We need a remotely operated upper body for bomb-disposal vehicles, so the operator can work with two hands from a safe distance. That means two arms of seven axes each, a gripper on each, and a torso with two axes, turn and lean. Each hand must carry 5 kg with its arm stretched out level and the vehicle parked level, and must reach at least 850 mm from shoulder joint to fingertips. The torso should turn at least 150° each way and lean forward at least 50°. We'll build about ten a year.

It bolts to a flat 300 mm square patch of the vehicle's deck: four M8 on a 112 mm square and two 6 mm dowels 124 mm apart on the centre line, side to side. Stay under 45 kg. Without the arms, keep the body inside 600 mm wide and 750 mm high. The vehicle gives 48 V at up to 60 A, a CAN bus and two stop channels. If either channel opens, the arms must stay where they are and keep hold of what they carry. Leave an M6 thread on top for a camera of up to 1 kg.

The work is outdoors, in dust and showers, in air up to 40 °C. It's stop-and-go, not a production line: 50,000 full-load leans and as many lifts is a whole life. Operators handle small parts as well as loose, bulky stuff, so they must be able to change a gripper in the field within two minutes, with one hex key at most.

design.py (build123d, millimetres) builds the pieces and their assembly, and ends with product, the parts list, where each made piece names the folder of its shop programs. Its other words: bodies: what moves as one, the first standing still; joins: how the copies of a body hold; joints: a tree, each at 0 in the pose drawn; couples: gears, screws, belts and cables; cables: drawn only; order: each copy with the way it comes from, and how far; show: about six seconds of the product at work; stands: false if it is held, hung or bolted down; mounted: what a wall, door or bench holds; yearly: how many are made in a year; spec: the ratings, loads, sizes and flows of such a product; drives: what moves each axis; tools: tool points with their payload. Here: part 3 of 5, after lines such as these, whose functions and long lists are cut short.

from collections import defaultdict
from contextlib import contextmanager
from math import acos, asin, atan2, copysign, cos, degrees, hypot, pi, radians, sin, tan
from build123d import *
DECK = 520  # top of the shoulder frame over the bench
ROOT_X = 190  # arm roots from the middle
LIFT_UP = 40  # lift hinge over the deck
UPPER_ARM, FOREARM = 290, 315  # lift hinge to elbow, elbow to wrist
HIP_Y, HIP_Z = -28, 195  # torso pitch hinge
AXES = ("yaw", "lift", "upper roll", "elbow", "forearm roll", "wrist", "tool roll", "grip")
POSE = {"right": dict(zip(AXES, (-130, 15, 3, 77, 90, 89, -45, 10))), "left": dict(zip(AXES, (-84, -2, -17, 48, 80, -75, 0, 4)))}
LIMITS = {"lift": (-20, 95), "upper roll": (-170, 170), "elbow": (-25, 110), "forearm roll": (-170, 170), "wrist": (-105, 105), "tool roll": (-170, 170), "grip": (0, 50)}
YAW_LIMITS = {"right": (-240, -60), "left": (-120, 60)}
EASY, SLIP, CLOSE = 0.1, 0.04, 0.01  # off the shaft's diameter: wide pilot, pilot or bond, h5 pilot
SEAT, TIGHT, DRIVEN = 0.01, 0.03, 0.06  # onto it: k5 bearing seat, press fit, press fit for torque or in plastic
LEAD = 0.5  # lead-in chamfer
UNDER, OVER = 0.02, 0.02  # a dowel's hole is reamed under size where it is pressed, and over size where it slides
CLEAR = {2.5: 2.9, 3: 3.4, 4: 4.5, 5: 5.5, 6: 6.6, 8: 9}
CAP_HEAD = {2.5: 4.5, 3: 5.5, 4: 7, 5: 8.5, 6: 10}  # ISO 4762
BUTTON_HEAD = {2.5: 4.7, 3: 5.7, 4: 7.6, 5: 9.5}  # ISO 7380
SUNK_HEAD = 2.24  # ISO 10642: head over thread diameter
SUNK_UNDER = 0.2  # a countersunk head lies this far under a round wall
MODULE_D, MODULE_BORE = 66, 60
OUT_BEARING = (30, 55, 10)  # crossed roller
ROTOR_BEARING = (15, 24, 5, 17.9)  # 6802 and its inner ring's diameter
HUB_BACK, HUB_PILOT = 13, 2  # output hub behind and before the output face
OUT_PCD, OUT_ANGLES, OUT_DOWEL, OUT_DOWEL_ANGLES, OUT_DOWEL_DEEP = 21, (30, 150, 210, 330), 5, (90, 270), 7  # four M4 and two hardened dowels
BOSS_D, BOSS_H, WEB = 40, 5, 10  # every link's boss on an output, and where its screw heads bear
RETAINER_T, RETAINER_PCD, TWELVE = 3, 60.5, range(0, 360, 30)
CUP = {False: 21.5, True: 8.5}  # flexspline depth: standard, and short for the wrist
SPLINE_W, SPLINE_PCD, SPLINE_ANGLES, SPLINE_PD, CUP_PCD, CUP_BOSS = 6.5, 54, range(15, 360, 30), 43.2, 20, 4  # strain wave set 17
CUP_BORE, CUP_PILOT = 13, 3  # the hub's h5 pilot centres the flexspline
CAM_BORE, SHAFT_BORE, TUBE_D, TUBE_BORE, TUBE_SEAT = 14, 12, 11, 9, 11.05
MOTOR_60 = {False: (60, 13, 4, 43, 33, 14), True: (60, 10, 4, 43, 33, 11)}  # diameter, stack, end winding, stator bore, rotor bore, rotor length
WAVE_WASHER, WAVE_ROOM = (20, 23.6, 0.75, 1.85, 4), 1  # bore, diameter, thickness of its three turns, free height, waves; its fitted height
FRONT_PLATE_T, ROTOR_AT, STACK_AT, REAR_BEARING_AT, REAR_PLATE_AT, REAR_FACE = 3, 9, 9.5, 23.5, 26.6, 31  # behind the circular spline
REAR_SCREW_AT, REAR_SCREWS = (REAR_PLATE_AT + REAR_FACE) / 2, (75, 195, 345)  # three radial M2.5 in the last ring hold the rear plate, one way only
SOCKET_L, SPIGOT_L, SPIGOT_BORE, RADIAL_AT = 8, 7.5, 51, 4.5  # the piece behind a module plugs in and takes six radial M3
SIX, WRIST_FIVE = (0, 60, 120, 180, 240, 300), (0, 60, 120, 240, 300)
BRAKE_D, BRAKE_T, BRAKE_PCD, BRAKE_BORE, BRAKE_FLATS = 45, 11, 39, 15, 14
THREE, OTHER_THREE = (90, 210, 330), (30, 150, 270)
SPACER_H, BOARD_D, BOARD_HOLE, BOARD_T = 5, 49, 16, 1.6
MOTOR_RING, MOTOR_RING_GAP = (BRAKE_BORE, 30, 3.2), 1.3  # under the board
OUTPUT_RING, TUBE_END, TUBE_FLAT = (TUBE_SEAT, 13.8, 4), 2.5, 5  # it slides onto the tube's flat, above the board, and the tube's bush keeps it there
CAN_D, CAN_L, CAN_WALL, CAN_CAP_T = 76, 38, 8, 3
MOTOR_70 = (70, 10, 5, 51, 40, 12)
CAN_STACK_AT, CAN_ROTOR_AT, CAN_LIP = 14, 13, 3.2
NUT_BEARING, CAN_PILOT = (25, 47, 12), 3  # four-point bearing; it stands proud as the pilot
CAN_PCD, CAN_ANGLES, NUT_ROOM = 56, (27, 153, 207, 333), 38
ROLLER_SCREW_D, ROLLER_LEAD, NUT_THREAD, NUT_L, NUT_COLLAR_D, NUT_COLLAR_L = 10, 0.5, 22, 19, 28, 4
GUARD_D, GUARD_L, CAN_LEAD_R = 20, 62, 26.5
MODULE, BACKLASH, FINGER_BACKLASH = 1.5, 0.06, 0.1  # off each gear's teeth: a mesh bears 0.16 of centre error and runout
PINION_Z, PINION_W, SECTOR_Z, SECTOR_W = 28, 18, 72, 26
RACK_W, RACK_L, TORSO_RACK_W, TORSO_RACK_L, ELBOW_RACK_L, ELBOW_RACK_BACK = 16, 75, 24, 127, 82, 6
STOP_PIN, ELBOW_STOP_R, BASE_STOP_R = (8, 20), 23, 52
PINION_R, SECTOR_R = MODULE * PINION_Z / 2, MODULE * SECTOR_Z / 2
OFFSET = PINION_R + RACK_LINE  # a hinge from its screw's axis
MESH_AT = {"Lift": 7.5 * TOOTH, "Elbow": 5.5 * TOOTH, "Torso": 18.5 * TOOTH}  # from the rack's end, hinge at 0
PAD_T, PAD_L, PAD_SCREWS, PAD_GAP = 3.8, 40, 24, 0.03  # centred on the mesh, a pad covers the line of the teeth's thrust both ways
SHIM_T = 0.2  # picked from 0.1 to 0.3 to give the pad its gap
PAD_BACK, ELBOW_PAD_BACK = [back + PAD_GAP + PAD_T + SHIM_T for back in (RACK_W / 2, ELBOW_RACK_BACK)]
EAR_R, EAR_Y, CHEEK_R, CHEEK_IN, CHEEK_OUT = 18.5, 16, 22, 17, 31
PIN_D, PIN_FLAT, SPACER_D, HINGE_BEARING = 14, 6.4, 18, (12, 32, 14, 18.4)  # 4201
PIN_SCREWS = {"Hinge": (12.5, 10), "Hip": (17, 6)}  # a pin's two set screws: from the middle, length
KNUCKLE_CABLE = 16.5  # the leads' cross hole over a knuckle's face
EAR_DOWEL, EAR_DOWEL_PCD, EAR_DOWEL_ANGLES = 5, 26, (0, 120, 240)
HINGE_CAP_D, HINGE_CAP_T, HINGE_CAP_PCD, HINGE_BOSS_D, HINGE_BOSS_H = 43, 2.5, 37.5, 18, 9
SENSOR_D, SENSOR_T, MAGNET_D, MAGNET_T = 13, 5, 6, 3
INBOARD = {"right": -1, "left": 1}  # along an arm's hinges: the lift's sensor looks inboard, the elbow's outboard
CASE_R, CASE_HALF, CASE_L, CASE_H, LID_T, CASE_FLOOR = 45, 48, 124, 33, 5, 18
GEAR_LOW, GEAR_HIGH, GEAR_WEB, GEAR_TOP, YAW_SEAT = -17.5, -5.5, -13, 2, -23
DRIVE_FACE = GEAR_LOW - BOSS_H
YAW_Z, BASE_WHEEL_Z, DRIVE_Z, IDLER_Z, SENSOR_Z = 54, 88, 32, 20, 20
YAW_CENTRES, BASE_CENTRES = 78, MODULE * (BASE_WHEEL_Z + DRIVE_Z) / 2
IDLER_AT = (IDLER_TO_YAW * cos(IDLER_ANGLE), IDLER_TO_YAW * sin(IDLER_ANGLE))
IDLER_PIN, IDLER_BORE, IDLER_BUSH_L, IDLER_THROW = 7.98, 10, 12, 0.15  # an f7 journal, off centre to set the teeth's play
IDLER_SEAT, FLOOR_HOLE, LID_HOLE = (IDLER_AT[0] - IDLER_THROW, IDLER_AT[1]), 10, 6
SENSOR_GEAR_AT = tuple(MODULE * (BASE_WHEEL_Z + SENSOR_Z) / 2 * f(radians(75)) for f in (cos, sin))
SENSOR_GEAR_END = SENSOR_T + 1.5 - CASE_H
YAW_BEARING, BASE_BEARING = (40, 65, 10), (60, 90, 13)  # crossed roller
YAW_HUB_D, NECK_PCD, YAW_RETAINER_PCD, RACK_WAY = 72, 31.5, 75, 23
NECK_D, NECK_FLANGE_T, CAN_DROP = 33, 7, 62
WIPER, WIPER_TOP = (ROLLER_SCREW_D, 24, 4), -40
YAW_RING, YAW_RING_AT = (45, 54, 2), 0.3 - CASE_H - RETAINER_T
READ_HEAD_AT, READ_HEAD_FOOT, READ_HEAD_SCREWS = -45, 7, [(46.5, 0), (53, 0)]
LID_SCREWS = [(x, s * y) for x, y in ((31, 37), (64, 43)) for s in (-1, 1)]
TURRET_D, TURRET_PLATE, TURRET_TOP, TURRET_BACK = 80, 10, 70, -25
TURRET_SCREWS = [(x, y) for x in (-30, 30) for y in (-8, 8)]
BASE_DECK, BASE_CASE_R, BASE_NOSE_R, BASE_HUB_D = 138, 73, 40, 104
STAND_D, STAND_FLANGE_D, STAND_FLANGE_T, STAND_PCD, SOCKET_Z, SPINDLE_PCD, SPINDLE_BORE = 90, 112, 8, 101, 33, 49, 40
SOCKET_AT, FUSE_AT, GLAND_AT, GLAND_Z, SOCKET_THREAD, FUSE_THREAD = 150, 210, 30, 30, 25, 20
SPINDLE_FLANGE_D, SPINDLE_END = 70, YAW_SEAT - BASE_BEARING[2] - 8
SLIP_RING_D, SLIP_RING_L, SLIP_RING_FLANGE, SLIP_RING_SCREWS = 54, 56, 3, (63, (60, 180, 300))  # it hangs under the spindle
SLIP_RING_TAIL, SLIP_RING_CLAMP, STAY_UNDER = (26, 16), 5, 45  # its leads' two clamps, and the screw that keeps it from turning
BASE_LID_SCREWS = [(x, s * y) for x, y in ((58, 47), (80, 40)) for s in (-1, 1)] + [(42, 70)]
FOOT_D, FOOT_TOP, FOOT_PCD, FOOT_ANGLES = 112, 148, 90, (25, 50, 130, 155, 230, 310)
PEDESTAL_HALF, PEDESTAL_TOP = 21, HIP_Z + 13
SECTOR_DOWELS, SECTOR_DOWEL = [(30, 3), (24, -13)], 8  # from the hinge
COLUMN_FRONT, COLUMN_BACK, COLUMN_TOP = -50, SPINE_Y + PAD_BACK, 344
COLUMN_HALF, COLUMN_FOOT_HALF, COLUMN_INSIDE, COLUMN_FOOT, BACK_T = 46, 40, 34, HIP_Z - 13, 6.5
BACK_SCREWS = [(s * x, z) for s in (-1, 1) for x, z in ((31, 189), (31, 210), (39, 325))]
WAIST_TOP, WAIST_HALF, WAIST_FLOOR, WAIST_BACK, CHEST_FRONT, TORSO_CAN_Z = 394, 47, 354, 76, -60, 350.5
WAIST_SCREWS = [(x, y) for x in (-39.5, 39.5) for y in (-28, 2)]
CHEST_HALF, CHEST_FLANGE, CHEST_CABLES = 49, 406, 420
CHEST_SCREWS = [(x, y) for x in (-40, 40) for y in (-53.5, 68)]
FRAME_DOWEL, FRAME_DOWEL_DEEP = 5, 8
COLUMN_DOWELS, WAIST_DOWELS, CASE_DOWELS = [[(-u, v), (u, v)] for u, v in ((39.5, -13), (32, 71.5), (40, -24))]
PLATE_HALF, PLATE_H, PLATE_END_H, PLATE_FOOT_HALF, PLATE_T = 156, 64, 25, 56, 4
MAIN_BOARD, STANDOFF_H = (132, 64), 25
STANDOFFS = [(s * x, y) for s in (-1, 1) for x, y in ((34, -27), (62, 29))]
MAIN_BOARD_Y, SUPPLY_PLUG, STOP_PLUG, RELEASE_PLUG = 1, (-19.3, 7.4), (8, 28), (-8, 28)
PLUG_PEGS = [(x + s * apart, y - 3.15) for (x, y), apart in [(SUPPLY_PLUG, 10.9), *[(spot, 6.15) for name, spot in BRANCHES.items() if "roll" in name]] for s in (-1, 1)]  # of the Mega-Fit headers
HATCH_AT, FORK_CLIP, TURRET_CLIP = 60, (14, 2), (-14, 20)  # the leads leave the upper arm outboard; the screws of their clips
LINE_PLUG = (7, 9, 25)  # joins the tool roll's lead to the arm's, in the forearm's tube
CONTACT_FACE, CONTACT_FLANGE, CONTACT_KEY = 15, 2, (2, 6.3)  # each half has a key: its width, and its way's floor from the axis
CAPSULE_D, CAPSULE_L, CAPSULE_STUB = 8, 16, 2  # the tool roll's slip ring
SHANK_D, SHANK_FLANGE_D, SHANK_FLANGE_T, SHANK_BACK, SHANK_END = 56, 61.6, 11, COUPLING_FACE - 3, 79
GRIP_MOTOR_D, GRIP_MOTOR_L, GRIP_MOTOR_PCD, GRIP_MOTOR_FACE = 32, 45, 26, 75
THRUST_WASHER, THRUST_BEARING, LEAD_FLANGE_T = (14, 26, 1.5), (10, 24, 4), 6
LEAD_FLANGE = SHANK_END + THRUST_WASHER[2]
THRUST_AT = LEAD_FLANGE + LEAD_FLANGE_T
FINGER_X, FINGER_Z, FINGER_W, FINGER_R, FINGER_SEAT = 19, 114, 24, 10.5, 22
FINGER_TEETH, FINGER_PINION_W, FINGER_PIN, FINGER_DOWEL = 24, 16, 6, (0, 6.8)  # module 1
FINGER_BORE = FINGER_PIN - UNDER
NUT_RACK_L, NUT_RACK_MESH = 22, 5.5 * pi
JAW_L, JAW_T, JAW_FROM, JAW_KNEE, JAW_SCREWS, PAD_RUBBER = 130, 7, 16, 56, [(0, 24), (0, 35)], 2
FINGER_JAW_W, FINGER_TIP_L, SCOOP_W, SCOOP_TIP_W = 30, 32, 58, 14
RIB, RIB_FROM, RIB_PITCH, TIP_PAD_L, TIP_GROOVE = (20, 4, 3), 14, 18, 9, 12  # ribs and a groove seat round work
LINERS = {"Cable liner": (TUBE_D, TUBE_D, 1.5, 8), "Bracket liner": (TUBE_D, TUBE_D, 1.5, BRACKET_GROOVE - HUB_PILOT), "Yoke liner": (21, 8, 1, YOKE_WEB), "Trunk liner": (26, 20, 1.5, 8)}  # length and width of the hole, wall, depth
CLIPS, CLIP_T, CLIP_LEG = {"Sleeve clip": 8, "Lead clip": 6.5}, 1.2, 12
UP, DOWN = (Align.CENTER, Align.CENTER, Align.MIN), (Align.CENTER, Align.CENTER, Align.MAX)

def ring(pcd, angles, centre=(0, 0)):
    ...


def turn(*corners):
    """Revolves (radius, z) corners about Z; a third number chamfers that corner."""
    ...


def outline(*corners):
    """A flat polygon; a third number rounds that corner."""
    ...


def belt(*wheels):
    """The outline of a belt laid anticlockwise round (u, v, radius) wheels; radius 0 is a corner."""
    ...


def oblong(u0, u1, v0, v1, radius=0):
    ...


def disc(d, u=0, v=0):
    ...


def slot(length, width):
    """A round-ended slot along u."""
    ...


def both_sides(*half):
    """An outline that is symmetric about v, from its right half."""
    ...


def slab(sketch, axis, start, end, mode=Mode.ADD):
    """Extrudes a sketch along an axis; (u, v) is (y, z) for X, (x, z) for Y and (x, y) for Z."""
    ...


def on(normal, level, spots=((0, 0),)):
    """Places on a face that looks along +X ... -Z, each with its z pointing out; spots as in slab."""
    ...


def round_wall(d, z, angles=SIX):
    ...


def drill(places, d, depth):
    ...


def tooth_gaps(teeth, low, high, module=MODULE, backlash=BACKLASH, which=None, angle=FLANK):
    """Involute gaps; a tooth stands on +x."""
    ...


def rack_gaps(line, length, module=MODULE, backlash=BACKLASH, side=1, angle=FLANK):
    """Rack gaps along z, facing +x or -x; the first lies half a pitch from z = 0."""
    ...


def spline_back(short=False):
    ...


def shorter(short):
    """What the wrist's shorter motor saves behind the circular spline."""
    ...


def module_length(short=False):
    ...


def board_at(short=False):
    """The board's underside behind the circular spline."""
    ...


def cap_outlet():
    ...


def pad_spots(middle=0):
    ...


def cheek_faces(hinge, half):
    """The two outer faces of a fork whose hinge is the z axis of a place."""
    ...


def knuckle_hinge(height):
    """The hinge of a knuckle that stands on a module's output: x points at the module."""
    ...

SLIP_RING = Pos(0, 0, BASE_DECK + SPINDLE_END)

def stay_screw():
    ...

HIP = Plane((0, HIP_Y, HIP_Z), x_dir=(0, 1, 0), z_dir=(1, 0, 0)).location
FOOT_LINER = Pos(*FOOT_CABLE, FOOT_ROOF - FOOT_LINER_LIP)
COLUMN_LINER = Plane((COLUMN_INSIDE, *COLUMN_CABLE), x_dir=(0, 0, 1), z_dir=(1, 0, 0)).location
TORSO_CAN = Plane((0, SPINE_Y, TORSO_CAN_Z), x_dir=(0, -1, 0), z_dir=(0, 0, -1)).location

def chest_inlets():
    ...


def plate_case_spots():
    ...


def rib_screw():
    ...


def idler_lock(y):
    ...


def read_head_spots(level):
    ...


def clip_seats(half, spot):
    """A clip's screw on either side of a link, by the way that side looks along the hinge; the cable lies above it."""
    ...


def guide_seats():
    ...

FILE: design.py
def make_lead_screw():  # M6; its flange keeps the thrust off the motor, and a set screw bears on the shaft's flat
    flange, journal = THRUST_BEARING[1] / 2, (THRUST_BEARING[0] - SLIP) / 2
    with BuildPart() as screw:
        turn((3, LEAD_FLANGE, LEAD), (flange, LEAD_FLANGE, 0.3), (flange, THRUST_AT, 0.3), (journal, THRUST_AT), (journal, SHANK_END + 13, LEAD),
             (2.3, SHANK_END + 13), (2.3, SHANK_END + 15.5), (3, SHANK_END + 15.5), (3, FINGER_Z + 2, 0.7), (0, FINGER_Z + 2), (0, SHANK_END + 9.5), (3, SHANK_END + 9.5))
        drill(round_wall(2 * flange, LEAD_FLANGE + LEAD_FLANGE_T / 2, [0]), 4, flange - 2)
    return screw.part


def make_rack_nut(teeth=True):  # the lead screw's nut; its two racks swing the fingers
    line = FINGER_X - FINGER_TEETH / 2
    with BuildPart() as nut:
        Box(2 * line + 2, FINGER_W, NUT_RACK_L, align=UP)
        drill(on("-Z", 0), 6, 12)
        drill(on("+Z", NUT_RACK_L), CLEAR[6], NUT_RACK_L - 12)
        for side in (-1, 1) if teeth else ():
            rack_gaps(line, NUT_RACK_L, 1, FINGER_BACKLASH, side)
    return nut.part


def make_finger_pinion(teeth=True):
    half = FINGER_PINION_W / 2 - SLIP
    with BuildPart() as pinion:
        turn((FINGER_BORE / 2, -half, 0.3), (FINGER_TEETH / 2 + 1, -half), (FINGER_TEETH / 2 + 1, half), (FINGER_BORE / 2, half, 0.3))
        drill(on("+Z", half, [FINGER_DOWEL]), 3, FINGER_PINION_W)
        if teeth:
            tooth_gaps(FINGER_TEETH, -half, half, 1, FINGER_BACKLASH)
    return pinion.part


def make_finger():  # about its hinge: x outward, z toward the tip
    half = FINGER_W / 2
    with BuildPart() as finger:
        slab(belt((0, 0, FINGER_R), (FINGER_SEAT, 10, 0), (FINGER_SEAT, 42, 0), (FINGER_SEAT - 10, 42, 0)), "Y", -half, half)
        slab(outline((-12, 17), (FINGER_SEAT - 10, 17, 3.2), (FINGER_SEAT - 10, 44), (-12, 44)), "Y", -half, half, Mode.SUBTRACT)
        slab(oblong(-FINGER_PINION_W / 2, FINGER_PINION_W / 2, -12, 14), "X", -12, 30, Mode.SUBTRACT)
        drill(on("+Y", half), FINGER_BORE, FINGER_W)
        drill(on("+Y", half, [FINGER_DOWEL]), 3 - UNDER, FINGER_W)
        drill(on("+X", FINGER_SEAT, JAW_SCREWS), CLEAR[4], 10)
    return finger.part


GRIP_X = PAD_RUBBER - FINGER_X + 0.1  # a shut jaw's face behind its pad
SCOOP_FACE = Plane((FINGER_SEAT, 0, JAW_KNEE), x_dir=(0, -1, 0), z_dir=(JAW_KNEE - JAW_L, 0, GRIP_X - FINGER_SEAT)).location
FINGER_SLOPE = Plane((FINGER_SEAT, 0, JAW_KNEE), x_dir=(0, -1, 0), z_dir=(JAW_KNEE + FINGER_TIP_L - JAW_L, 0, GRIP_X - FINGER_SEAT)).location
FINGER_FACE = Plane((GRIP_X, 0, JAW_L - FINGER_TIP_L / 2), x_dir=(0, -1, 0), z_dir=(-1, 0, 0)).location


def make_finger_jaw():
    back, tip = FINGER_SEAT + JAW_T + 2, JAW_L - FINGER_TIP_L
    with BuildPart() as jaw:
        slab(outline((FINGER_SEAT, JAW_FROM), (back, JAW_FROM, 2), (back, JAW_KNEE + 4, 3), (GRIP_X + 12, tip + 2, 9), (GRIP_X + 9, JAW_L, 6), (GRIP_X, JAW_L), (GRIP_X, tip), (FINGER_SEAT, JAW_KNEE, 9)), "Y", -FINGER_JAW_W / 2, FINGER_JAW_W / 2)
        drill(on("-X", FINGER_SEAT, JAW_SCREWS), 4, JAW_T + 2)
    return jaw.part


def make_scoop_jaw():
    back = FINGER_SEAT + JAW_T + 2
    with BuildPart() as jaw:
        slab(outline((FINGER_SEAT, JAW_FROM), (back, JAW_FROM, 2), (back, JAW_KNEE + 3), (GRIP_X + 4, JAW_L), (GRIP_X, JAW_L), (FINGER_SEAT, JAW_KNEE, 9)), "Y", -SCOOP_W / 2, SCOOP_W / 2)
        slab(both_sides((SCOOP_W / 2 - 11, JAW_FROM), (SCOOP_W / 2, JAW_FROM + 18, 4), (SCOOP_W / 2, JAW_KNEE + 14, 20), (SCOOP_TIP_W / 2, JAW_L)), "X", -30, 40, Mode.INTERSECT)
        drill(on("-X", FINGER_SEAT, JAW_SCREWS), 4, JAW_T + 2)
    return jaw.part


def make_finger_pad():
    with BuildPart() as pad:
        slab(oblong(1 - FINGER_JAW_W / 2, FINGER_JAW_W / 2 - 1, -TIP_PAD_L / 2, TIP_PAD_L / 2, 2), "Z", 0, PAD_RUBBER)
    return pad.part


def make_finger_lining():
    with BuildPart() as lining:
        slab(oblong(1 - FINGER_JAW_W / 2, FINGER_JAW_W / 2 - 1, 4, 55, 3), "Z", 0, PAD_RUBBER)
    return lining.part


def make_scoop_pad():
    with BuildPart() as pad:
        slab(both_sides((SCOOP_W / 2 - 2, 4, 3), (SCOOP_W / 2 - 2, 16, 10), (SCOOP_TIP_W / 2 - 1, 82, 3)), "Z", 0, PAD_RUBBER)
    return pad.part


def make_pad_rib():
    with BuildPart() as rib:
        slab(oblong(-RIB[0] / 2, RIB[0] / 2, -RIB[1] / 2, RIB[1] / 2, 1), "Z", 0, RIB[2])
    return rib.part


# ================================================================ bought parts
def make_screw(kind, m, length):
    """ISO 4762 cap, ISO 7380 button, ISO 10642 countersunk or ISO 4026 set screw."""
    r, sunk = m / 2, SUNK_HEAD * m / 2
    head, key = {"Cap": lambda: ([(r, 0), (CAP_HEAD[m] / 2, 0), (CAP_HEAD[m] / 2, m, m / 10), (0, m)], 0.8 * m),
                 "Button": lambda: ([(r, 0), (BUTTON_HEAD[m] / 2, 0), (BUTTON_HEAD[m] / 2, 0.1 * m), (0.75 * m, 0.35 * m), (0.42 * m, 0.55 * m), (0, 0.55 * m)], 0.6 * m),
                 "Countersunk": lambda: ([(r, r - sunk), (sunk, 0), (0, 0)], 0.6 * m),
                 "Set": lambda: ([(r, 0), (0, 0)], 0.5 * m)}[kind]()
    with BuildPart() as screw:
        turn((0, -length), (r, -length, 0.12 * m), *head)
        with BuildSketch(Plane.XY.offset(head[-1][1])):
            RegularPolygon(key / 2, 6, major_radius=False)
        extrude(amount=-0.45 * m, mode=Mode.SUBTRACT)
    return screw.part


def make_dowel(d, length):  # ISO 2338, or ISO 8734 if hardened
    with BuildPart() as dowel:
        turn((0, 0), (d / 2, 0, d / 10), (d / 2, length, d / 10), (0, length))
    return dowel.part


def make_ring(bore, d, height, edge=0.3):
    with BuildPart() as plain:
        turn((bore / 2, 0, edge) if bore else (0, 0), (d / 2, 0, edge), (d / 2, height, edge), (bore / 2, height, edge) if bore else (0, height))
    return plain.part


def make_ball_race(size, inner):
    bore, d, width, split = size
    return make_ring(bore, split, width) if inner else make_ring(split + 0.4, d, width)


def make_vee_race(size, inner):
    """A ring of a crossed roller or four-point bearing; the rolling row is drawn as a ridge on the inner one."""
    bore, d, width = size
    r, h = (bore + d) / 4 - (0.5 if inner else 0.3), width / 4
    edge = bore / 2 if inner else d / 2
    with BuildPart() as race:
        turn((edge, 0, LEAD), (r, 0), (r, width / 2 - h), (r + h, width / 2), (r, width / 2 + h), (r, width), (edge, width, LEAD))
    return race.part


def make_circular_spline():  # the fine teeth are drawn as smooth faces
    with BuildPart() as spline:
        add(make_ring(SPLINE_PD + 0.1, MODULE_BORE - CLOSE, SPLINE_W, LEAD))
        drill(on("+Z", SPLINE_W, ring(SPLINE_PCD, SPLINE_ANGLES)), 3.5, SPLINE_W)
    return spline.part


def make_flexspline(short):  # z = 0 at the cup's mouth
    r, top = SPLINE_PD / 2 - 0.15, SPLINE_W + CUP[short]
    with BuildPart() as cup:
        turn((CUP_BORE / 2, top, LEAD), (13.5, top), (13.5, top - 0.3), (r - 0.3, top - 0.3, 1.5), (r - 0.3, SPLINE_W + 0.5), (r, SPLINE_W), (r, 0), (r - 0.8, 0), (r - 0.8, top - 0.8, 1.3), (13.5, top - 0.8), (13.5, top - CUP_BOSS), (CUP_BORE / 2, top - CUP_BOSS))
        drill(on("+Z", top, ring(CUP_PCD, SIX)), CLEAR[4], CUP_BOSS)
    return cup.part


def make_wave_generator():  # one-piece cam with its thin bearing; the ellipse isn't drawn
    with BuildPart() as cam:
        turn((CAM_BORE / 2, 0, 0.3), (16.5, 0), (16.5, 1), (19, 1), (19, 0), (20.5, 0), (20.5, 6), (19, 6), (19, 5), (16.5, 5), (16.5, 6), (CAM_BORE / 2, 6, 0.3))
    return cam.part


def make_stator(size):  # the stack stands on z = 0; eighteen potted coils
    d, stack, winding, bore = size[:4]
    r, coil, inside = (d - SLIP) / 2, d / 2 - 2, bore / 2 + 1.3
    with BuildPart() as stator:
        turn((bore / 2, 0), (inside, 0), (inside, -winding, 1.2), (coil, -winding, 1.2), (coil, 0), (r, 0, 0.3), (r, stack, 0.3), (coil, stack), (coil, stack + winding, 1.2), (inside, stack + winding, 1.2), (inside, stack), (bore / 2, stack))
        with PolarLocations(bore / 2, 18):
            Box(2.4, 1.2, stack, align=UP, mode=Mode.SUBTRACT)
    return stator.part


def make_rotor(size):
    return make_ring(size[4], size[3] - 1.2, size[5], LEAD)


def make_brake_body():  # coil, springs and armature; three holes pass screws, three are tapped
    with BuildPart() as body:
        turn((9.5, 0), (BRAKE_D / 2, 0, 0.3), (BRAKE_D / 2, BRAKE_T, 0.3), (9.5, BRAKE_T), (9.5, 4.1), (16.8, 4.1), (16.8, 1.9), (9.5, 1.9))
        drill(on("-Z", 0, ring(BRAKE_PCD, THREE)), CLEAR[2.5], BRAKE_T)
        drill(on("-Z", 0, ring(BRAKE_PCD, OTHER_THREE)), 2.5, 8)
    return body.part


def make_brake_disc():
    with BuildPart() as lining:
        turn((0, 1), (9, 1), (9, 2), (16.5, 2), (16.5, 4), (9, 4), (9, 10), (0, 10))
        slab(disc(BRAKE_BORE) & oblong(-BRAKE_FLATS / 2, BRAKE_FLATS / 2, -9, 9), "Z", 0, BRAKE_T, Mode.SUBTRACT)
    return lining.part


def make_roller_screw(length):  # its M6 stud stands on z = 0; the thread isn't drawn
    r = (ROLLER_SCREW_D - SLIP) / 2
    with BuildPart() as screw:
        turn((0, -length), (r, -length, 1), (r, -1.5), (6, -1.5), (6, 0), (3, 0), (3, 10, 0.7), (0, 10))
    return screw.part


def make_roller_nut(nose):  # the collar, with two spanner flats, stands on z = 0
    with BuildPart() as nut:
        turn((ROLLER_SCREW_D / 2, -NUT_L), (NUT_THREAD / 2, -NUT_L, 0.7), (NUT_THREAD / 2, 0), (NUT_COLLAR_D / 2, 0), (NUT_COLLAR_D / 2, NUT_COLLAR_L, LEAD), (ROLLER_SCREW_D / 2, NUT_COLLAR_L))
        add(make_ring(ROLLER_SCREW_D, NUT_THREAD, NUT_COLLAR_L + nose))
        for side in (-1, 1):
            slab(oblong(side * 12, side * 15, -10, 10), "Z", 1.5, NUT_COLLAR_L, Mode.SUBTRACT)
    return nut.part


def make_wave_washer():  # at its free height; the three nested turns are drawn as one
    bore, d, thick, height, waves = WAVE_WASHER
    section = Plane.XZ * oblong(bore / 2, d / 2, -thick / 2, thick / 2)
    with BuildPart() as washer:
        for start in range(0, 360, 360 // waves):
            loft([Rot(0, 0, start + a) * Pos(0, 0, (height - thick) / 2 * cos(radians(waves * a))) * section for a in range(0, 360 // waves + 1, 9)])
    return washer.part


def make_motor_encoder_ring():  # its set screw bears on a flat of the shaft
    with BuildPart() as pole_ring:
        add(make_ring(*MOTOR_RING, 0.2))
        drill(round_wall(MOTOR_RING[1], MOTOR_RING[2] / 2, [0]), 2, 9)
    return pole_ring.part


def make_output_encoder_ring():
    with BuildPart() as magnet:
        add(make_ring(*OUTPUT_RING, 0.15))
        slab(oblong(TUBE_FLAT + CLOSE, TUBE_FLAT + 1, -2.8, 2.8), "Z", 0, OUTPUT_RING[2])
    return magnet.part


def make_pad_shim():
    with BuildPart() as shim:
        slab(oblong(-RACK_W / 2, RACK_W / 2, -PAD_L / 2, PAD_L / 2, 2), "Z", 0, SHIM_T)
        drill(on("+Z", SHIM_T, pad_spots()), CLEAR[3], SHIM_T)
    return shim.part


def make_slip_ring_rotor():
    pilot, r, clamp = (SPINDLE_BORE - EASY) / 2, SPINDLE_FLANGE_D / 2, SLIP_RING_TAIL[0] / 2
    with BuildPart() as rotor:
        turn((0, SLIP_RING_CLAMP), (clamp, SLIP_RING_CLAMP, LEAD), (clamp, 3), (pilot, 3, LEAD), (pilot, 0), (r, 0), (r, -SLIP_RING_FLANGE, LEAD), (clamp, -SLIP_RING_FLANGE), (clamp, -11), (clamp + 2, -13), (clamp + 2, -15), (0, -15))
        drill(on("+Z", 0, ring(*SLIP_RING_SCREWS)), CLEAR[3], SLIP_RING_FLANGE)
    return rotor.part


def make_slip_ring_stator():  # it rides on the rotor's bearings; its fork takes the stay screw
    r, top, tail, end = SLIP_RING_D / 2, -SLIP_RING_FLANGE - 0.5, SLIP_RING_TAIL[0] / 2, -SLIP_RING_L - SLIP_RING_TAIL[1]
    with BuildPart() as stator:
        turn((0, -15 - SLIP), (tail + 2 + SLIP, -15 - SLIP), (tail + 2 + SLIP, -13), (tail + SLIP, -11), (tail + SLIP, top), (r, top, 1), (r, -SLIP_RING_L, 1), (tail, -SLIP_RING_L), (tail, end, 1), (0, end))
        slab(oblong(r - 2, r + 9, -6, 6) - oblong(r + 1, r + 9, -2.1, 2.1), "Z", -STAY_UNDER - 5, 5 - STAY_UNDER)
    return stator.part


def make_capsule_case():  # its end lies on z = 0
    r = (CAPSULE_D + TIGHT) / 2
    with BuildPart() as case:
        turn((0, -CAPSULE_L), (r, -CAPSULE_L, 0.3), (r, 0, LEAD), (2 + SLIP, 0), (2 + SLIP, -4), (3 + SLIP, -5), (3 + SLIP, -6 - SLIP), (0, -6 - SLIP))
    return case.part


def make_capsule_shaft():
    with BuildPart() as shaft:
        turn((0, -6), (3, -6), (3, -5), (2, -4), (2, CAPSULE_STUB, 0.3), (0, CAPSULE_STUB))
    return shaft.part


def make_line_plug():
    with BuildPart() as plug:
        Box(*LINE_PLUG, align=UP)
    return plug.part


def make_panel_switch(knob):  # its bezel stands on z = 0; the button lies sunk in it
    top = [(6, 4), (6, 14, 1), (0, 14)] if knob else [(7, 4), (7, 3), (0, 3)]
    with BuildPart() as switch:
        turn((0, -16), (6.5, -16, LEAD), (6.5, -8), (8, -8, LEAD), (8, 0), (10, 0), (10, 4, 1), *top)
    return switch.part


def make_read_head():  # about the yaw axis; it reaches in under the retainer to the pole ring
    face = -CASE_H - RETAINER_T - 0.1
    with BuildPart() as head:
        slab(outline((24, face), (24, face - 14, 1), (42.5, face - 14, 1), (42.5, -CASE_H - READ_HEAD_FOOT), (57, -CASE_H - READ_HEAD_FOOT, 1), (57, -CASE_H), (42.5, -CASE_H), (42.5, face)), "Y", -6.5, 6.5)
        drill(on("+Z", -CASE_H, READ_HEAD_SCREWS), CLEAR[3], READ_HEAD_FOOT)
    return head.part


def make_contact_block(pins):  # its flange stands on z = 0, and its key enters before the fit grips; the spring pins are drawn pressed in by 1
    r, key = (TUBE_D + DRIVEN) / 2, (CONTACT_KEY[0] - SLIP) / 2
    with BuildPart() as block:
        turn((0, -7.5), (r - 0.2, -7.5, 0.3), (r - 0.2, -6), (r, -5.5), (r, 0), (6.5, 0), (6.5, CONTACT_FLANGE, 0.3), (0, CONTACT_FLANGE))
        slab(both_sides((key - 0.3, -7.5), (key, -7), (key, 0)), "X", 0, CONTACT_KEY[1] - EASY)
        for spot in ring(8, SIX) if pins else ():
            slab(disc(1.5, *spot), "Z", CONTACT_FLANGE, CONTACT_FACE - WEB)
    return block.part


def make_grip_motor():  # its face lies on z = 0
    with BuildPart() as motor:
        turn((0, -GRIP_MOTOR_L), (GRIP_MOTOR_D / 2, -GRIP_MOTOR_L, 1), (GRIP_MOTOR_D / 2, 0, LEAD), (8 - SLIP / 2, 0), (8 - SLIP / 2, 2, 0.3), (3.02, 2), (3.02, -10), (0, -10))
        drill(on("+Z", 0, ring(GRIP_MOTOR_PCD, (45, 135, 225, 315))), 3, 6)
    return motor.part


def make_grip_motor_shaft():
    with BuildPart() as shaft:
        turn((0, -9.9), (3 - SLIP / 2, -9.9), (3 - SLIP / 2, 13, 0.3), (0, 13))
        slab(oblong(2.5, 4, -3, 3), "Z", 5, 13, Mode.SUBTRACT)
    return shaft.part


def make_thrust_race(cage):  # the needle cage with the shaft's washer, or the housing's washer
    bore, d, height = THRUST_BEARING
    with BuildPart() as race:
        slab(disc(d) - disc(bore + 0.1), "Z", *((0, height - 1) if cage else (height - 1, height)))
    return race.part


def make_o_ring():
    with BuildPart() as seal:
        Torus(BOSS_D / 2 + 0.75, 0.75)
    return seal.part


def make_standoff():
    with BuildPart() as standoff:
        with BuildSketch():
            RegularPolygon(2.75, 6, major_radius=False)
        extrude(amount=STANDOFF_H)
        Cylinder(1.5, 6, align=DOWN)
        drill(on("+Z", STANDOFF_H), 3, 8)
    return standoff.part


def make_grommet(bore, hole, wall, tail=0):  # pushed in from outside; its bead springs out behind the wall
    r = hole / 2
    with BuildPart() as grommet:
        turn((bore / 2, 1.5), (r + 1.5, 1.5, LEAD), (r + 1.5, 0), (r, 0), (r, -wall), (r + 0.4, -wall), (r - 0.3, -wall - 1.2), (bore / 2, -wall - 1.2))
        if tail:
            turn((bore / 2, 1.5), (r + 1, 1.5), (bore / 2 + 1, tail), (bore / 2, tail))
    return grommet.part


def make_liner(length, width, wall, depth):
    with BuildPart() as liner:
        slab(slot(length, width) - slot(length - 2 * wall, width - 2 * wall), "Z", 0, depth)
        chamfer(liner.edges().filter_by(Plane.XY), 0.3)
    return liner.part


def make_tube_bush():  # its flange stands on the wire tube's end
    r = (TUBE_BORE + TIGHT) / 2
    with BuildPart() as bush:
        turn((4, -4), (r, -4, 0.2), (r, 0), (6.5, 0), (6.5, 1, 0.3), (4, 1, 0.7))
    return bush.part


def make_clip(d):  # its screw stands on the origin, and the cable runs along y
    r = d / 2 + CLIP_T
    with BuildPart() as clip:
        slab(oblong(-5, CLIP_LEG, -5, 5) & slot(4 * CLIP_LEG, 10).moved(Pos(2 * CLIP_LEG - 5, 0)), "Z", 0, 2 * CLIP_T)
        slab(disc(2 * r, CLIP_LEG, r), "Y", -5, 5)
        slab(disc(d, CLIP_LEG, r), "Y", -5, 5, Mode.SUBTRACT)
        drill(on("-Z", 0), 4.4, 2 * CLIP_T)
    return clip.part


def make_gland():
    with BuildPart() as gland:
        turn((5, -7), (8, -7, LEAD), (8, 7), (9.5, 7), (9.5, 17), (7, 23), (5, 23))
        with BuildSketch():
            RegularPolygon(9.5, 6, major_radius=False)
            Circle(5, mode=Mode.SUBTRACT)
        extrude(amount=5)
    return gland.part


def make_fuse_holder():
    r = FUSE_THREAD / 2
    with BuildPart() as holder:
        turn((0, -14), (6, -14, 1), (6, -10), (r, -10, LEAD), (r, 0), (r + 2.5, 0), (r + 2.5, 3), (r, 3), (r, 28), (r + 1, 28), (r + 1, 42, 1), (0, 42))
    return holder.part


def make_base_socket():
    r = SOCKET_THREAD / 2
    with BuildPart() as socket:
        turn((0, -10), (r, -10, 1), (r, 0), (r + 3, 0), (r + 3, 3), (r + 1.5, 3), (r + 1.5, 16, LEAD), (r - 0.5, 16), (r - 0.5, 5), (0, 5))
        slab(oblong(r - 2, r, -1, 1), "Z", 5, 15)  # key
        for d, spots in ((3.6, ring(10, (0, 180))), (1, ring(16, (60, 90, 120, 240, 270, 300)))):
            for spot in spots:
                slab(disc(d, *spot), "Z", 5, 13)
    return socket.part


def make_main_board(pegs=True):
    with BuildPart() as board:
        slab(oblong(-MAIN_BOARD[0] / 2, MAIN_BOARD[0] / 2, -MAIN_BOARD[1] / 2, MAIN_BOARD[1] / 2), "Z", 0, BOARD_T)
        drill(on("+Z", BOARD_T, [(x, y - MAIN_BOARD_Y) for x, y in STANDOFFS]), 3.2, BOARD_T)
        if pegs:
            drill(on("+Z", BOARD_T, PLUG_PEGS), 3, BOARD_T)
    return board.part


# ================================================================ places, bodies and order of assembly
PLACES, BODIES, STEPS = defaultdict(list), defaultdict(list, base=[]), [[]]
JOINS, JOINTS, COUPLES, DRIVES, CABLES, TOOLS, SCREWS = [], [], [], [], [], [], {}
X, Y, Z, BACK = (1, 0, 0), (0, 1, 0), (0, 0, 1), (0, 0, -1)
WORLD, FLIP = Location(), Rot(0, 180, 0)
STANDARD = {"Cap": "ISO4762", "Button": "ISO7380", "Countersunk": "ISO10642", "Set": "ISO4026"}


def point(frame, local=(0, 0, 0)):
    return [round(v, 4) for v in (frame * Pos(*local)).position]


def way(frame, local=Z):
    return [round(v, 6) for v in (frame * Pos(*local)).position - frame.position]


def copy_of(piece, place, body):
    PLACES[piece].append(place)
    BODIES[body].append(f"{piece}-{len(PLACES[piece])}")
    return BODIES[body][-1]


def step(names, frame, side=Z, travel=40):
    STEPS[-1].append({"put": list(names), "from": way(frame, side), "travel": travel} if any("put" in s for s in STEPS[-1]) else {"put": list(names)})


def put(piece, place, body, side=Z, travel=40, **joins):
    """One copy, brought in from a side of its own frame; press= or glue= names what it is joined to."""
    name = copy_of(piece, place, body)
    step([name], place, side, travel)
    JOINS.extend([name, other, kind] for kind, others in joins.items() for other in ([others] if isinstance(others, str) else others))
    return name


def put_unit(pieces, place, bodies, side=Z, travel=40):
    """The fixed and the moving part of a bought unit."""
    names = [copy_of(piece, place, body) for piece, body in zip(pieces, bodies)]
    step(names, place, side, travel)
    return names


def put_bearing(name, place, fixed, moving, side=Z, travel=40, housing=None, shaft=None):
    rings = put_unit((f"{name} outer ring", f"{name} inner ring"), place, (fixed, moving), side, travel)
    JOINS.extend([race, other, "press"] for race, other in zip(rings, (housing, shaft)) if other)


def put_screws(kind, m, length, frame, places, body, sideways=False, finish="zinc steel"):  # class 10.9, zinc flake; screws, studs and roller nuts get medium threadlocker, which isn't listed as a join
    """Screws that point the same way go in at one step; those between two flanges come from the side."""
    piece, batches = f"{kind} screw M{m}x{length}", defaultdict(list)
    SCREWS[piece] = {"bought": f"{STANDARD[kind]} M{m}x{length}", "finish": finish}
    for place in places:
        name = copy_of(piece, frame * place, body)
        if sideways:
            STEPS[-1].append({"put": [name], "path": [way(frame * place, (0, 0, length + 8)), way(frame * Rot(0, 0, 80 if place.position.Y >= 0 else -80), (place.position.X, place.position.Y, 0))]})
        else:
            batches[tuple(way(place))].append(name)
    for side, names in batches.items():
        step(names, frame, side, length + 8)


@contextmanager
def aside(name, frame, side=Z, travel=60, path=None):
    """What is put inside is built aside, and comes in as one."""
    STEPS.append([])
    yield
    steps = STEPS.pop()
    STEPS[-1].append({"group": name, "steps": steps})
    if path:
        STEPS[-1].append({"put": ["@" + name], "path": [way(frame, move) for move in path]})
    else:
        step(["@" + name], frame, side, travel)


def joint(name, fixed, frame, axis=Z, limits=None, now=0, kind="hinge"):
    """A joint, and the body of the same name that it moves."""
    JOINTS.append({"name": name, "type": kind, "on": fixed, "moves": name, "at": point(frame), "axis": way(frame, axis), **({"range": [v - now for v in limits]} if limits else {})})
    return name


def drive(name, motor, rated, peak, speed, brake=True):
    DRIVES.append({"joint": name, "by": motor, "rated": rated, "peak": peak, "speed": speed, "brake": brake})


def put_radial_screws(frame, d, z, body, angles=SIX, m=3):
    put_screws("Countersunk", m, 8, frame, round_wall(d - 2 * SUNK_UNDER, z, angles), body)

def put_output_screws(output, body, web=WEB):
    put_screws("Cap", 4, 16, output, on("+Z", web, ring(OUT_PCD, OUT_ANGLES)), body)


def put_frame_dowels(frame, places, holder):
    for place in places:
        put("Frame dowel", frame * place * Pos(0, 0, -FRAME_DOWEL_DEEP), "torso pitch", travel=60, press=holder)


def put_board(piece, place, body, screw):
    """Gives the place of its top face."""
    put(piece, place, body, travel=70)
    put_screws("Cap", 2.5, screw, place, on("+Z", BOARD_T, ring(BRAKE_PCD, THREE)), body)
    return place * Pos(0, 0, BOARD_T)


def put_driver(face, body, screw):
    put("Board spacer", face, body, travel=70)
    return put_board("Driver board", face * Pos(0, 0, SPACER_H), body, screw)


def put_module(name, case, output, fixed, moving, short=False, sealed=True):
    """A ringed module for the joint of that name. Gives its motor's two copies, its board's place and its tube's bush."""
    rotor, own = joint(f"{name} rotor", fixed, case), "Wrist " if short else "Module "
    behind = lambda depth: case * Pos(0, 0, spline_back(short) - depth) * Rot(0, 0, -90 * short)  # the wrist's leads look toward the forearm
    rear = lambda depth: behind(depth - shorter(short))
    cup = output * Pos(0, 0, spline_back(short))
    put(own + "housing", case, fixed)
    put_bearing("Output bearing", case * Pos(0, 0, -OUT_BEARING[2]), fixed, moving)
    hub = put("Output hub", output, moving, BACK, 90)
    for spot in ring(OUT_PCD, OUT_DOWEL_ANGLES):
        put("Output dowel", output * Pos(*spot, HUB_PILOT - OUT_DOWEL_DEEP), moving, press=hub)
    tube = put(own + "wire tube", output, moving, BACK, 90, glue=hub)
    flexspline = put(own + "flexspline", cup, moving, BACK, 90)
    put_screws("Cap", 4, 10, output, on("-Z", -HUB_BACK - CUP_BOSS, ring(CUP_PCD, SIX)), moving)
    put(own + "circular spline", behind(0), fixed, BACK, 70)
    with aside(rotor, case, BACK, 70):
        shaft = put(own + "rotor shaft", behind(0), rotor)
        magnets = put(own + "rotor", behind(ROTOR_AT + MOTOR_60[short][5]), rotor, BACK, glue=shaft)
        put_bearing("Rotor bearing", behind(7), fixed, rotor, shaft=shaft)
        put_bearing("Rotor bearing", rear(REAR_BEARING_AT + ROTOR_BEARING[2]), fixed, rotor, BACK, shaft=shaft)
        put("Front plate", behind(0), fixed)
        cam = put(own + "wave generator", behind(0), rotor, press=shaft)
    put_screws("Button", 3, 16, behind(FRONT_PLATE_T), on("-Z", 0, ring(SPLINE_PCD, SPLINE_ANGLES)), fixed)
    with aside(f"{name} stator", case, BACK, 60):  # it slides in on thermal paste
        plate = put("Rear plate", rear(0), fixed)
        put("Wave washer", rear(REAR_BEARING_AT + ROTOR_BEARING[2] + WAVE_ROOM / 2), fixed)
        stator = put(own + "stator", behind(STACK_AT + MOTOR_60[short][1]), fixed, glue=plate)
    put_radial_screws(rear(0), MODULE_D, -REAR_SCREW_AT, fixed, REAR_SCREWS, 2.5)
    put_unit(("Brake body", "Brake disc"), rear(REAR_FACE) * FLIP, (fixed, rotor))
    if short:
        board = put_board("Wrist sensor board", behind(board_at(short)) * FLIP, fixed, 16)
    else:
        pole_ring = behind(board_at() - MOTOR_RING_GAP)
        put("Motor encoder ring", pole_ring, rotor, BACK)
        put_screws("Set", 2, 6, pole_ring, round_wall(BRAKE_FLATS - 0.1 + 12, MOTOR_RING[2] / 2, [0]), rotor)
        board = put_driver(behind(board_at() - SPACER_H) * FLIP, fixed, 22)
    put("Output encoder ring", cup * Pos(0, 0, -board_at(short) - BOARD_T - TUBE_END), moving, BACK)
    bush = put("Tube bush", board * Pos(0, 0, TUBE_END), moving, press=tube)
    if sealed:
        put("Output seal", case * Pos(0, 0, 1.05), fixed)
        put("Bearing retainer", case, fixed)
        put_screws("Button", 2.5, 8, case, on("+Z", RETAINER_T, ring(RETAINER_PCD, TWELVE)), fixed)
    COUPLES.append({"follows": rotor, "drive": name, "ratio": -100 if short else -120, "between": [cam, flexspline], "unit": True})
    return [stator, magnets], board, bush


def put_can(name, kind, face, fixed, reach, clock=0):
    """A drive can with its motor, nut and screw; the screw's shoulder stands at reach."""
    rotor, slide = joint(f"{name} rotor", fixed, face), joint(f"{name} rack", fixed, face, kind="slide")
    can = put("Drive can", face, fixed)
    stator = put("Can stator", face * Pos(0, 0, -CAN_STACK_AT - MOTOR_70[1]), fixed, BACK, glue=can)
    race = put_unit(("Nut bearing outer ring", "Nut bearing inner ring"), face * Pos(0, 0, CAN_PILOT - NUT_BEARING[2]), (fixed, rotor))[1]
    hub = put("Nut hub", face * Rot(0, 0, 60 + clock), rotor, BACK, 50, press=race)
    magnets = put("Can rotor", face * Pos(0, 0, -CAN_ROTOR_AT - MOTOR_70[5]), rotor, BACK, glue=hub)
    nut, screw = copy_of(f"{kind} roller nut", face * Pos(0, 0, CAN_PILOT), rotor), copy_of(f"{kind} roller screw", face * Pos(0, 0, reach), slide)
    step([nut, screw], face, Z, 100)
    COUPLES.append({"follows": rotor, "drive": slide, "ratio": -360 / ROLLER_LEAD, "between": [nut, screw], "unit": True})
    return [stator, magnets]


def put_can_brake(name, back, fixed):
    put_unit(("Brake body", "Brake disc"), back * Rot(0, 0, 60), (fixed, f"{name} rotor"))


def close_can(name, face, fixed):
    back = face * Pos(0, 0, -CAN_L)
    with aside(f"{name} cap", face, BACK, 70):
        cap = put("Can cap", back, fixed)
        put("Can grommet", back * Pos(-CAN_LEAD_R, 0, -CAN_CAP_T) * FLIP, fixed, travel=20, snap=cap)
        put_can_brake(name, back, fixed)
        put_screws("Button", 2.5, 8, back, on("-Z", -CAN_CAP_T, ring(BRAKE_PCD, THREE)), fixed)
    put_radial_screws(back, CAN_D, RADIAL_AT, fixed)
    put("Screw guard", back * Pos(0, 0, -CAN_CAP_T), fixed, BACK, 70, glue=cap)


def put_pad(name, place, body, side=Y):
    with aside(f"{name} pad", place, side, 70):
        put("Rack pad", place * Pos(0, 0, SHIM_T), body)
        put("Pad shim", place, body, BACK)


def rack_couple(name, bar, gear, radius):
    COUPLES.append({"follows": f"{name} rack", "drive": name, "ratio": radians(radius), "between": [bar, gear]})


def put_hinge(kind, hinge, half, ear, fixed, moving, angle=0, sensor=1):
    """The pin slides in from the sensor's side; a spacer on each side centres the ears between the bearings."""
    pin, hinge = [place if sensor > 0 else place * FLIP for place in (hinge * Rot(0, 0, angle), hinge)]
    (near, far), (apart, length) = cheek_faces(hinge, half), PIN_SCREWS[kind]
    with aside(f"{moving} pin", near, travel=2 * half + 10):
        shaft = put(f"{kind} pin", pin, moving)
        put("Hinge magnet", pin * Pos(0, 0, half - MAGNET_T), moving, glue=shaft)
        put_bearing("Hinge bearing", near * Pos(0, 0, -HINGE_BEARING[2]), fixed, moving, shaft=shaft)
        put(f"{kind} spacer", near * Pos(0, 0, ear - half), moving, BACK, 2 * half)
    put(f"{kind} spacer", far * Pos(0, 0, ear - half), moving)
    put_bearing("Hinge bearing", far * Pos(0, 0, -HINGE_BEARING[2]), fixed, moving)
    put("Blind cap", far, fixed)
    put_screws("Button", 2.5, 8, far, on("+Z", HINGE_CAP_T, ring(HINGE_CAP_PCD, THREE)), fixed)
    with aside(f"{moving} sensor", near, travel=20):
        cap = put("Hinge cap", near, fixed)
        put("Angle sensor", near * Pos(0, 0, 1.5), fixed, BACK, glue=cap)
    put_screws("Button", 2.5, 8, near, on("+Z", HINGE_CAP_T, ring(HINGE_CAP_PCD, THREE)), fixed)
    put_screws("Set", 4, length, pin, on("+Y", PIN_FLAT + length, [(0, -apart), (0, apart)]), moving)


def put_clip(piece, place, body):
    put(piece, place, body, travel=10)
    put_screws("Button", 4, 10, place, on("+Z", 2 * CLIP_T), body)


def put_knuckle(piece, output, height, body, side, liners):
    """Gives its pinion. The leads come in through the ear on that side."""
    knuckle, hinge = put(piece, output, body), output * knuckle_hinge(height)
    put_output_screws(output, body)
    put("Cable liner", output * Pos(0, 0, HUB_PILOT), body, travel=90, glue=knuckle)
    for k in range(liners):
        put("Cable liner", output * Pos(0, 0, KNUCKLE_CABLE) * Rot(90 * side, 0, 0) * Pos(0, 0, PINION_W / 2 + k * LINERS["Cable liner"][3]), body, travel=30, glue=knuckle)
    pinion = put("Pinion", hinge, body, (-1, 0, 0), 50)
    for spot in ring(EAR_DOWEL_PCD, EAR_DOWEL_ANGLES):
        put("Ear dowel", hinge * Pos(*spot, -EAR_Y), body, press=knuckle)
    return pinion


def meshing(teeth, phase, mate, toward):
    """How far a mate that lies that way from a gear is turned, so that their teeth mesh."""
    line = degrees(atan2(toward[1], toward[0]))
    return line + 180 + ((line - phase) * teeth + 180) / mate


def put_yaw_drive(name, frame, fixed, centres, phase, outlet):
    """The hanging module of a yaw stage, with its gear."""
    case = frame * Pos(centres, 0, DRIVE_FACE)
    output, moving = case * Rot(0, 0, phase), joint(f"{name} gear", fixed, case)
    with aside(f"{name} module", case, BACK, 16):
        motor, board, _ = put_module(moving, case, output, fixed, moving, sealed=False)
        cap = put("Module cap", case * Pos(0, 0, -module_length()), fixed, BACK)
        put(outlet, case * Pos(0, 0, -module_length()) * cap_outlet()[0], fixed, travel=10, snap=cap)
        put_radial_screws(case, MODULE_D, RADIAL_AT - module_length(), fixed)
    put_screws("Button", 2.5, 8, case, on("+Z", RETAINER_T, ring(RETAINER_PCD, TWELVE)), fixed)
    gear = put("Drive pinion", output, moving)
    put_output_screws(output, moving)
    return motor, board, gear


def put_base():
    frame = Pos(0, 0, BASE_DECK) * Rot(0, 0, 90)
    wheel_place, yaw = Pos(0, 0, BASE_DECK), joint("torso yaw", "base", frame, limits=(-170, 170))
    put("Stand", WORLD, "base")
    put("Base socket", round_wall(STAND_D, SOCKET_Z, [SOCKET_AT])[0], "base")
    put("Fuse holder", round_wall(STAND_D, SOCKET_Z, [FUSE_AT])[0], "base")
    axle = frame * Pos(*SENSOR_GEAR_AT) * Rot(0, 0, meshing(BASE_WHEEL_Z, -90, SENSOR_Z, SENSOR_GEAR_AT))
    sensing = joint(f"{yaw} sensor gear", "base", axle * Pos(0, 0, GEAR_WEB))
    with aside("base case", WORLD, travel=100):
        case = put("Base case", frame, "base")
        put("Stop pin", frame * Pos(0, -BASE_STOP_R, -CASE_H), "base", press=case)
        put("Angle sensor", axle * Pos(0, 0, -CASE_H), "base", BACK, glue=case)
        motor, board, pinion = put_yaw_drive(yaw, frame, "base", BASE_CENTRES, 180 / DRIVE_Z, "Cap grommet")
        put_bearing("Base bearing", frame * Pos(0, 0, YAW_SEAT - BASE_BEARING[2]), "base", yaw, BACK)
        put("Base spindle", wheel_place, yaw, BACK)
        wheel = put("Base wheel", wheel_place, yaw)
        put_screws("Cap", 4, 16, wheel_place, on("+Z", GEAR_WEB, ring(SPINDLE_PCD, THREE + OTHER_THREE)), yaw)
        put_unit(("Slip ring stator", "Slip ring rotor"), SLIP_RING, ("base", yaw), BACK)
        put_screws("Cap", 3, 8, SLIP_RING, on("-Z", -SLIP_RING_FLANGE, ring(*SLIP_RING_SCREWS)), yaw)
        with aside(sensing, axle):
            reader = put("Sensor gear", axle, sensing)
            put("Hinge magnet", axle * Pos(0, 0, SENSOR_GEAR_END), sensing, BACK, press=reader)
    put_screws("Cap", 5, 16, frame, on("-Z", -CASE_H - STAND_FLANGE_T, ring(STAND_PCD, SIX)), "base", sideways=True)
    put_screws("Cap", 4, 16, WORLD, stay_screw(), "base")
    put("Cable gland", round_wall(STAND_D, GLAND_Z, [GLAND_AT])[0], "base")
    put("Base plate", WORLD, "base", BACK)
    put_screws("Countersunk", 5, 16, WORLD, on("-Z", SUNK_UNDER, ring(STAND_PCD, SIX)), "base")
    put("Base lid", frame, "base")
    put_screws("Countersunk", 3, 10, frame, on("+Z", 0, BASE_LID_SCREWS), "base")
    COUPLES.extend([{"follows": f"{yaw} gear", "drive": yaw, "ratio": -BASE_WHEEL_Z / DRIVE_Z, "between": [pinion, wheel]},
                    {"follows": sensing, "drive": yaw, "ratio": -BASE_WHEEL_Z / SENSOR_Z, "between": [reader, wheel]}])
    drive(yaw, motor, 130, 180, 65)
    return board


def put_torso():
    yaw, torso = "torso yaw", joint("torso pitch", "torso yaw", HIP, limits=(-20, 60))
    pedestal = put("Pedestal", WORLD, yaw)
    put_screws("Cap", 6, 16, WORLD, on("+Z", FOOT_TOP, ring(FOOT_PCD, FOOT_ANGLES)), yaw)
    put("Trunk liner", FOOT_LINER, yaw, glue=pedestal)
    sector = put("Sector", HIP, yaw, Y, 50)
    for spot in SECTOR_DOWELS:
        put("Sector dowel", HIP * Pos(*spot, -20), yaw, travel=50, press=pedestal)
    with aside("column", WORLD, travel=80):
        column = put("Column", WORLD, torso)
        put("Trunk liner", COLUMN_LINER, torso, glue=column)
    put_hinge("Hip", HIP, COLUMN_FOOT_HALF, PEDESTAL_HALF, torso, yaw, sensor=-1)
    reach = TORSO_CAN_Z - HIP_Z - MESH_AT["Torso"]
    with aside("waist", WORLD, Y, 130):
        motor = put_can(torso, "Torso", TORSO_CAN, torso, reach)
        close_can(torso, TORSO_CAN * Rot(0, 0, 180), torso)
        waist = put("Waist", WORLD, torso, BACK, 160)
        put_screws("Cap", 4, 14, TORSO_CAN, on("+Z", TORSO_CAN_Z - COLUMN_TOP, ring(CAN_PCD, CAN_ANGLES)), torso)
        bar = put("Torso rack", TORSO_CAN * Pos(0, 0, reach), f"{torso} rack")
    put_frame_dowels(WORLD, on("+Z", COLUMN_TOP, COLUMN_DOWELS), column)
    put_screws("Cap", 5, 20, WORLD, on("+Z", WAIST_FLOOR, WAIST_SCREWS), torso)
    put_frame_dowels(WORLD, on("+Z", WAIST_TOP, WAIST_DOWELS), waist)
    with aside("column back", WORLD, path=[(0, 0, -6), (0, 50, 0)]):
        put("Column back", WORLD, torso)
        put_pad(torso, Pos(0, COLUMN_BACK, HIP_Z) * Rot(90, 0, 0), torso, Z)
        put_screws("Cap", 3, 10, WORLD, on("+Y", COLUMN_BACK + BACK_T, pad_spots(HIP_Z)), torso)
    put_screws("Cap", 4, 16, WORLD, on("+Y", COLUMN_BACK + BACK_T, BACK_SCREWS), torso)
    chest = put("Chest", WORLD, torso, travel=70)
    for inlet in chest_inlets():
        put("Chest grommet", inlet, torso, travel=15, snap=chest)
    put_screws("Cap", 5, 20, WORLD, on("+Z", CHEST_FLANGE, CHEST_SCREWS), torso)
    rack_couple(torso, bar, sector, SECTOR_R)
    drive(torso, motor, 320, 380, 27)


def arm_frames(side):
    """The frame of each link, by the axis that moves it."""
    q, frames = POSE[side], {}
    frame = Pos(ROOT_X if side == "left" else -ROOT_X, 0, DECK)
    for axis, move in zip(AXES, (Rot(0, 0, q["yaw"]), Pos(OFFSET, 0, LIFT_UP) * Rot(0, -q["lift"], 0), Rot(q["upper roll"], 0, 0), Pos(UPPER_ARM, 0, OFFSET) * Rot(0, q["elbow"], 0),
                                 Rot(q["forearm roll"], 0, 0), Pos(FOREARM, 0, 0) * Rot(0, q["wrist"], 0), Rot(q["tool roll"], 0, 0))):
        frame = frames[axis] = frame * move
    return frames


def case_frame(side):
    return Pos(ROOT_X, 0, DECK) * Rot(0, 0, 180) if side == "left" else Pos(-ROOT_X, 0, DECK)


def facing_root(at):
    """A roll module in a link, its output toward the hinge."""
    return Plane((at, 0, 0), x_dir=Z, z_dir=(-1, 0, 0)).location


def put_shoulder(side):
    torso, frame, turret, lift = "torso pitch", case_frame(side), arm_frames(side)["yaw"], f"{side} lift"
    yaw = joint(f"{side} yaw", torso, frame, limits=YAW_LIMITS[side], now=POSE[side]["yaw"])
    face, reach = turret * Pos(0, 0, -CAN_DROP), CAN_DROP + LIFT_UP - MESH_AT["Lift"] - PINION_R * radians(POSE[side]["lift"])
    axle, phase = frame * Pos(*IDLER_AT), meshing(YAW_Z, POSE[side]["yaw"], IDLER_Z, IDLER_AT)
    idling = joint(f"{yaw} idler", torso, axle * Pos(0, 0, GEAR_WEB))
    with aside(f"{side} shoulder", frame, (-1, 0, 0), 120):
        case = put("Gear case", frame, torso)
        put_frame_dowels(frame, on("+X", ROOT_X - CHEST_HALF, CASE_DOWELS), case)
        put_screws("Button", 3, 6, frame, rib_screw(), torso, finish="blackened steel")
        put("Idler pin", frame * Pos(*IDLER_SEAT), torso)
        put_screws("Set", 4, 8, frame, idler_lock(IDLER_SEAT[1] + (FLOOR_HOLE - CLOSE) / 2 + 8), torso)
        motor, board, pinion = put_yaw_drive(yaw, frame, torso, YAW_CENTRES, meshing(IDLER_Z, phase, DRIVE_Z, (YAW_CENTRES - IDLER_AT[0], -IDLER_AT[1])), "Cap boot")
        with aside(idling, frame):
            idler = put("Idler", axle * Rot(0, 0, phase), idling)
            put("Idler bush", axle * Pos(0, 0, -(CASE_FLOOR + LID_T + IDLER_BUSH_L) / 2), idling, press=idler)
        put_bearing("Yaw bearing", frame * Pos(0, 0, -CASE_H), torso, yaw, BACK)
        put("Yaw retainer", frame, torso, BACK)
        put_screws("Button", 3, 8, frame, on("-Z", -CASE_H - RETAINER_T, ring(YAW_RETAINER_PCD, TWELVE)), torso)
        with aside(f"{lift} drive", frame, BACK, 130):
            lift_motor = put_can(lift, "Lift", face, yaw, reach)
            close_can(lift, face, yaw)
            with aside(f"{side} neck", frame, travel=110):
                neck = put("Neck", turret, yaw)
                put("Screw wiper", turret * Pos(0, 0, WIPER_TOP - WIPER[2]), yaw, BACK, press=neck)
            put_screws("Cap", 4, 14, face, on("+Z", NECK_FLANGE_T, ring(CAN_PCD, CAN_ANGLES)), yaw)
            put("Yaw encoder ring", turret * Pos(0, 0, YAW_RING_AT), yaw, travel=80, glue=neck)
            bar = put("Rack", face * Pos(0, 0, reach), f"{lift} rack")
        gear = put("Yaw gear", turret, yaw, travel=110)
        put_screws("Cap", 4, 16, turret, on("+Z", GEAR_WEB, ring(NECK_PCD, SIX)), yaw)
        put("Case lid", frame, torso, travel=100)
        put_screws("Countersunk", 3, 10, frame, on("+Z", 0, LID_SCREWS), torso)
        with aside(f"{side} turret", turret, travel=100):
            cheeks = put("Turret", turret, yaw)
            for place in guide_seats():
                put("Rack guide", turret * place, yaw, press=cheeks)
        put_screws("Cap", 5, 16, turret, on("+Z", TURRET_PLATE, TURRET_SCREWS), yaw)
        put_pad(lift, turret * Plane((-PAD_BACK, 0, LIFT_UP), x_dir=Y, z_dir=X).location, yaw)
        put_screws("Cap", 3, 16, turret, on("-X", TURRET_BACK, pad_spots(LIFT_UP)), yaw)
        put_clip("Sleeve clip", turret * clip_seats(CHEEK_OUT, TURRET_CLIP)[INBOARD[side]], yaw)
        put("Yaw read head", frame * Rot(0, 0, READ_HEAD_AT), torso, X)
        put_screws("Cap", 3, 12, frame, read_head_spots(-CASE_H - READ_HEAD_FOOT), torso)
    put_plate_screws(WORLD, 4, 10, [spot for spot in plate_case_spots() if spot[0] * frame.position.X > 0])
    COUPLES.extend([{"follows": idling, "drive": yaw, "ratio": -YAW_Z / IDLER_Z, "between": [idler, gear]},
                    {"follows": f"{yaw} gear", "drive": idling, "ratio": -IDLER_Z / DRIVE_Z, "between": [pinion, idler]}])
    drive(yaw, motor, 80, 105, 105)
    drive(lift, lift_motor, 95, 115, 75)
    return bar, board


def put_plate_screws(frame, m, length, spots):
    put_screws("Button", m, length, frame, on("-Y", -CASE_HALF - PLATE_T, spots), "torso pitch")


def arm_joint(side, axis, frame, direction):
    return joint(f"{side} {axis}", f"{side} {AXES[AXES.index(axis) - 1]}", frame, direction, LIMITS[axis], POSE[side][axis])
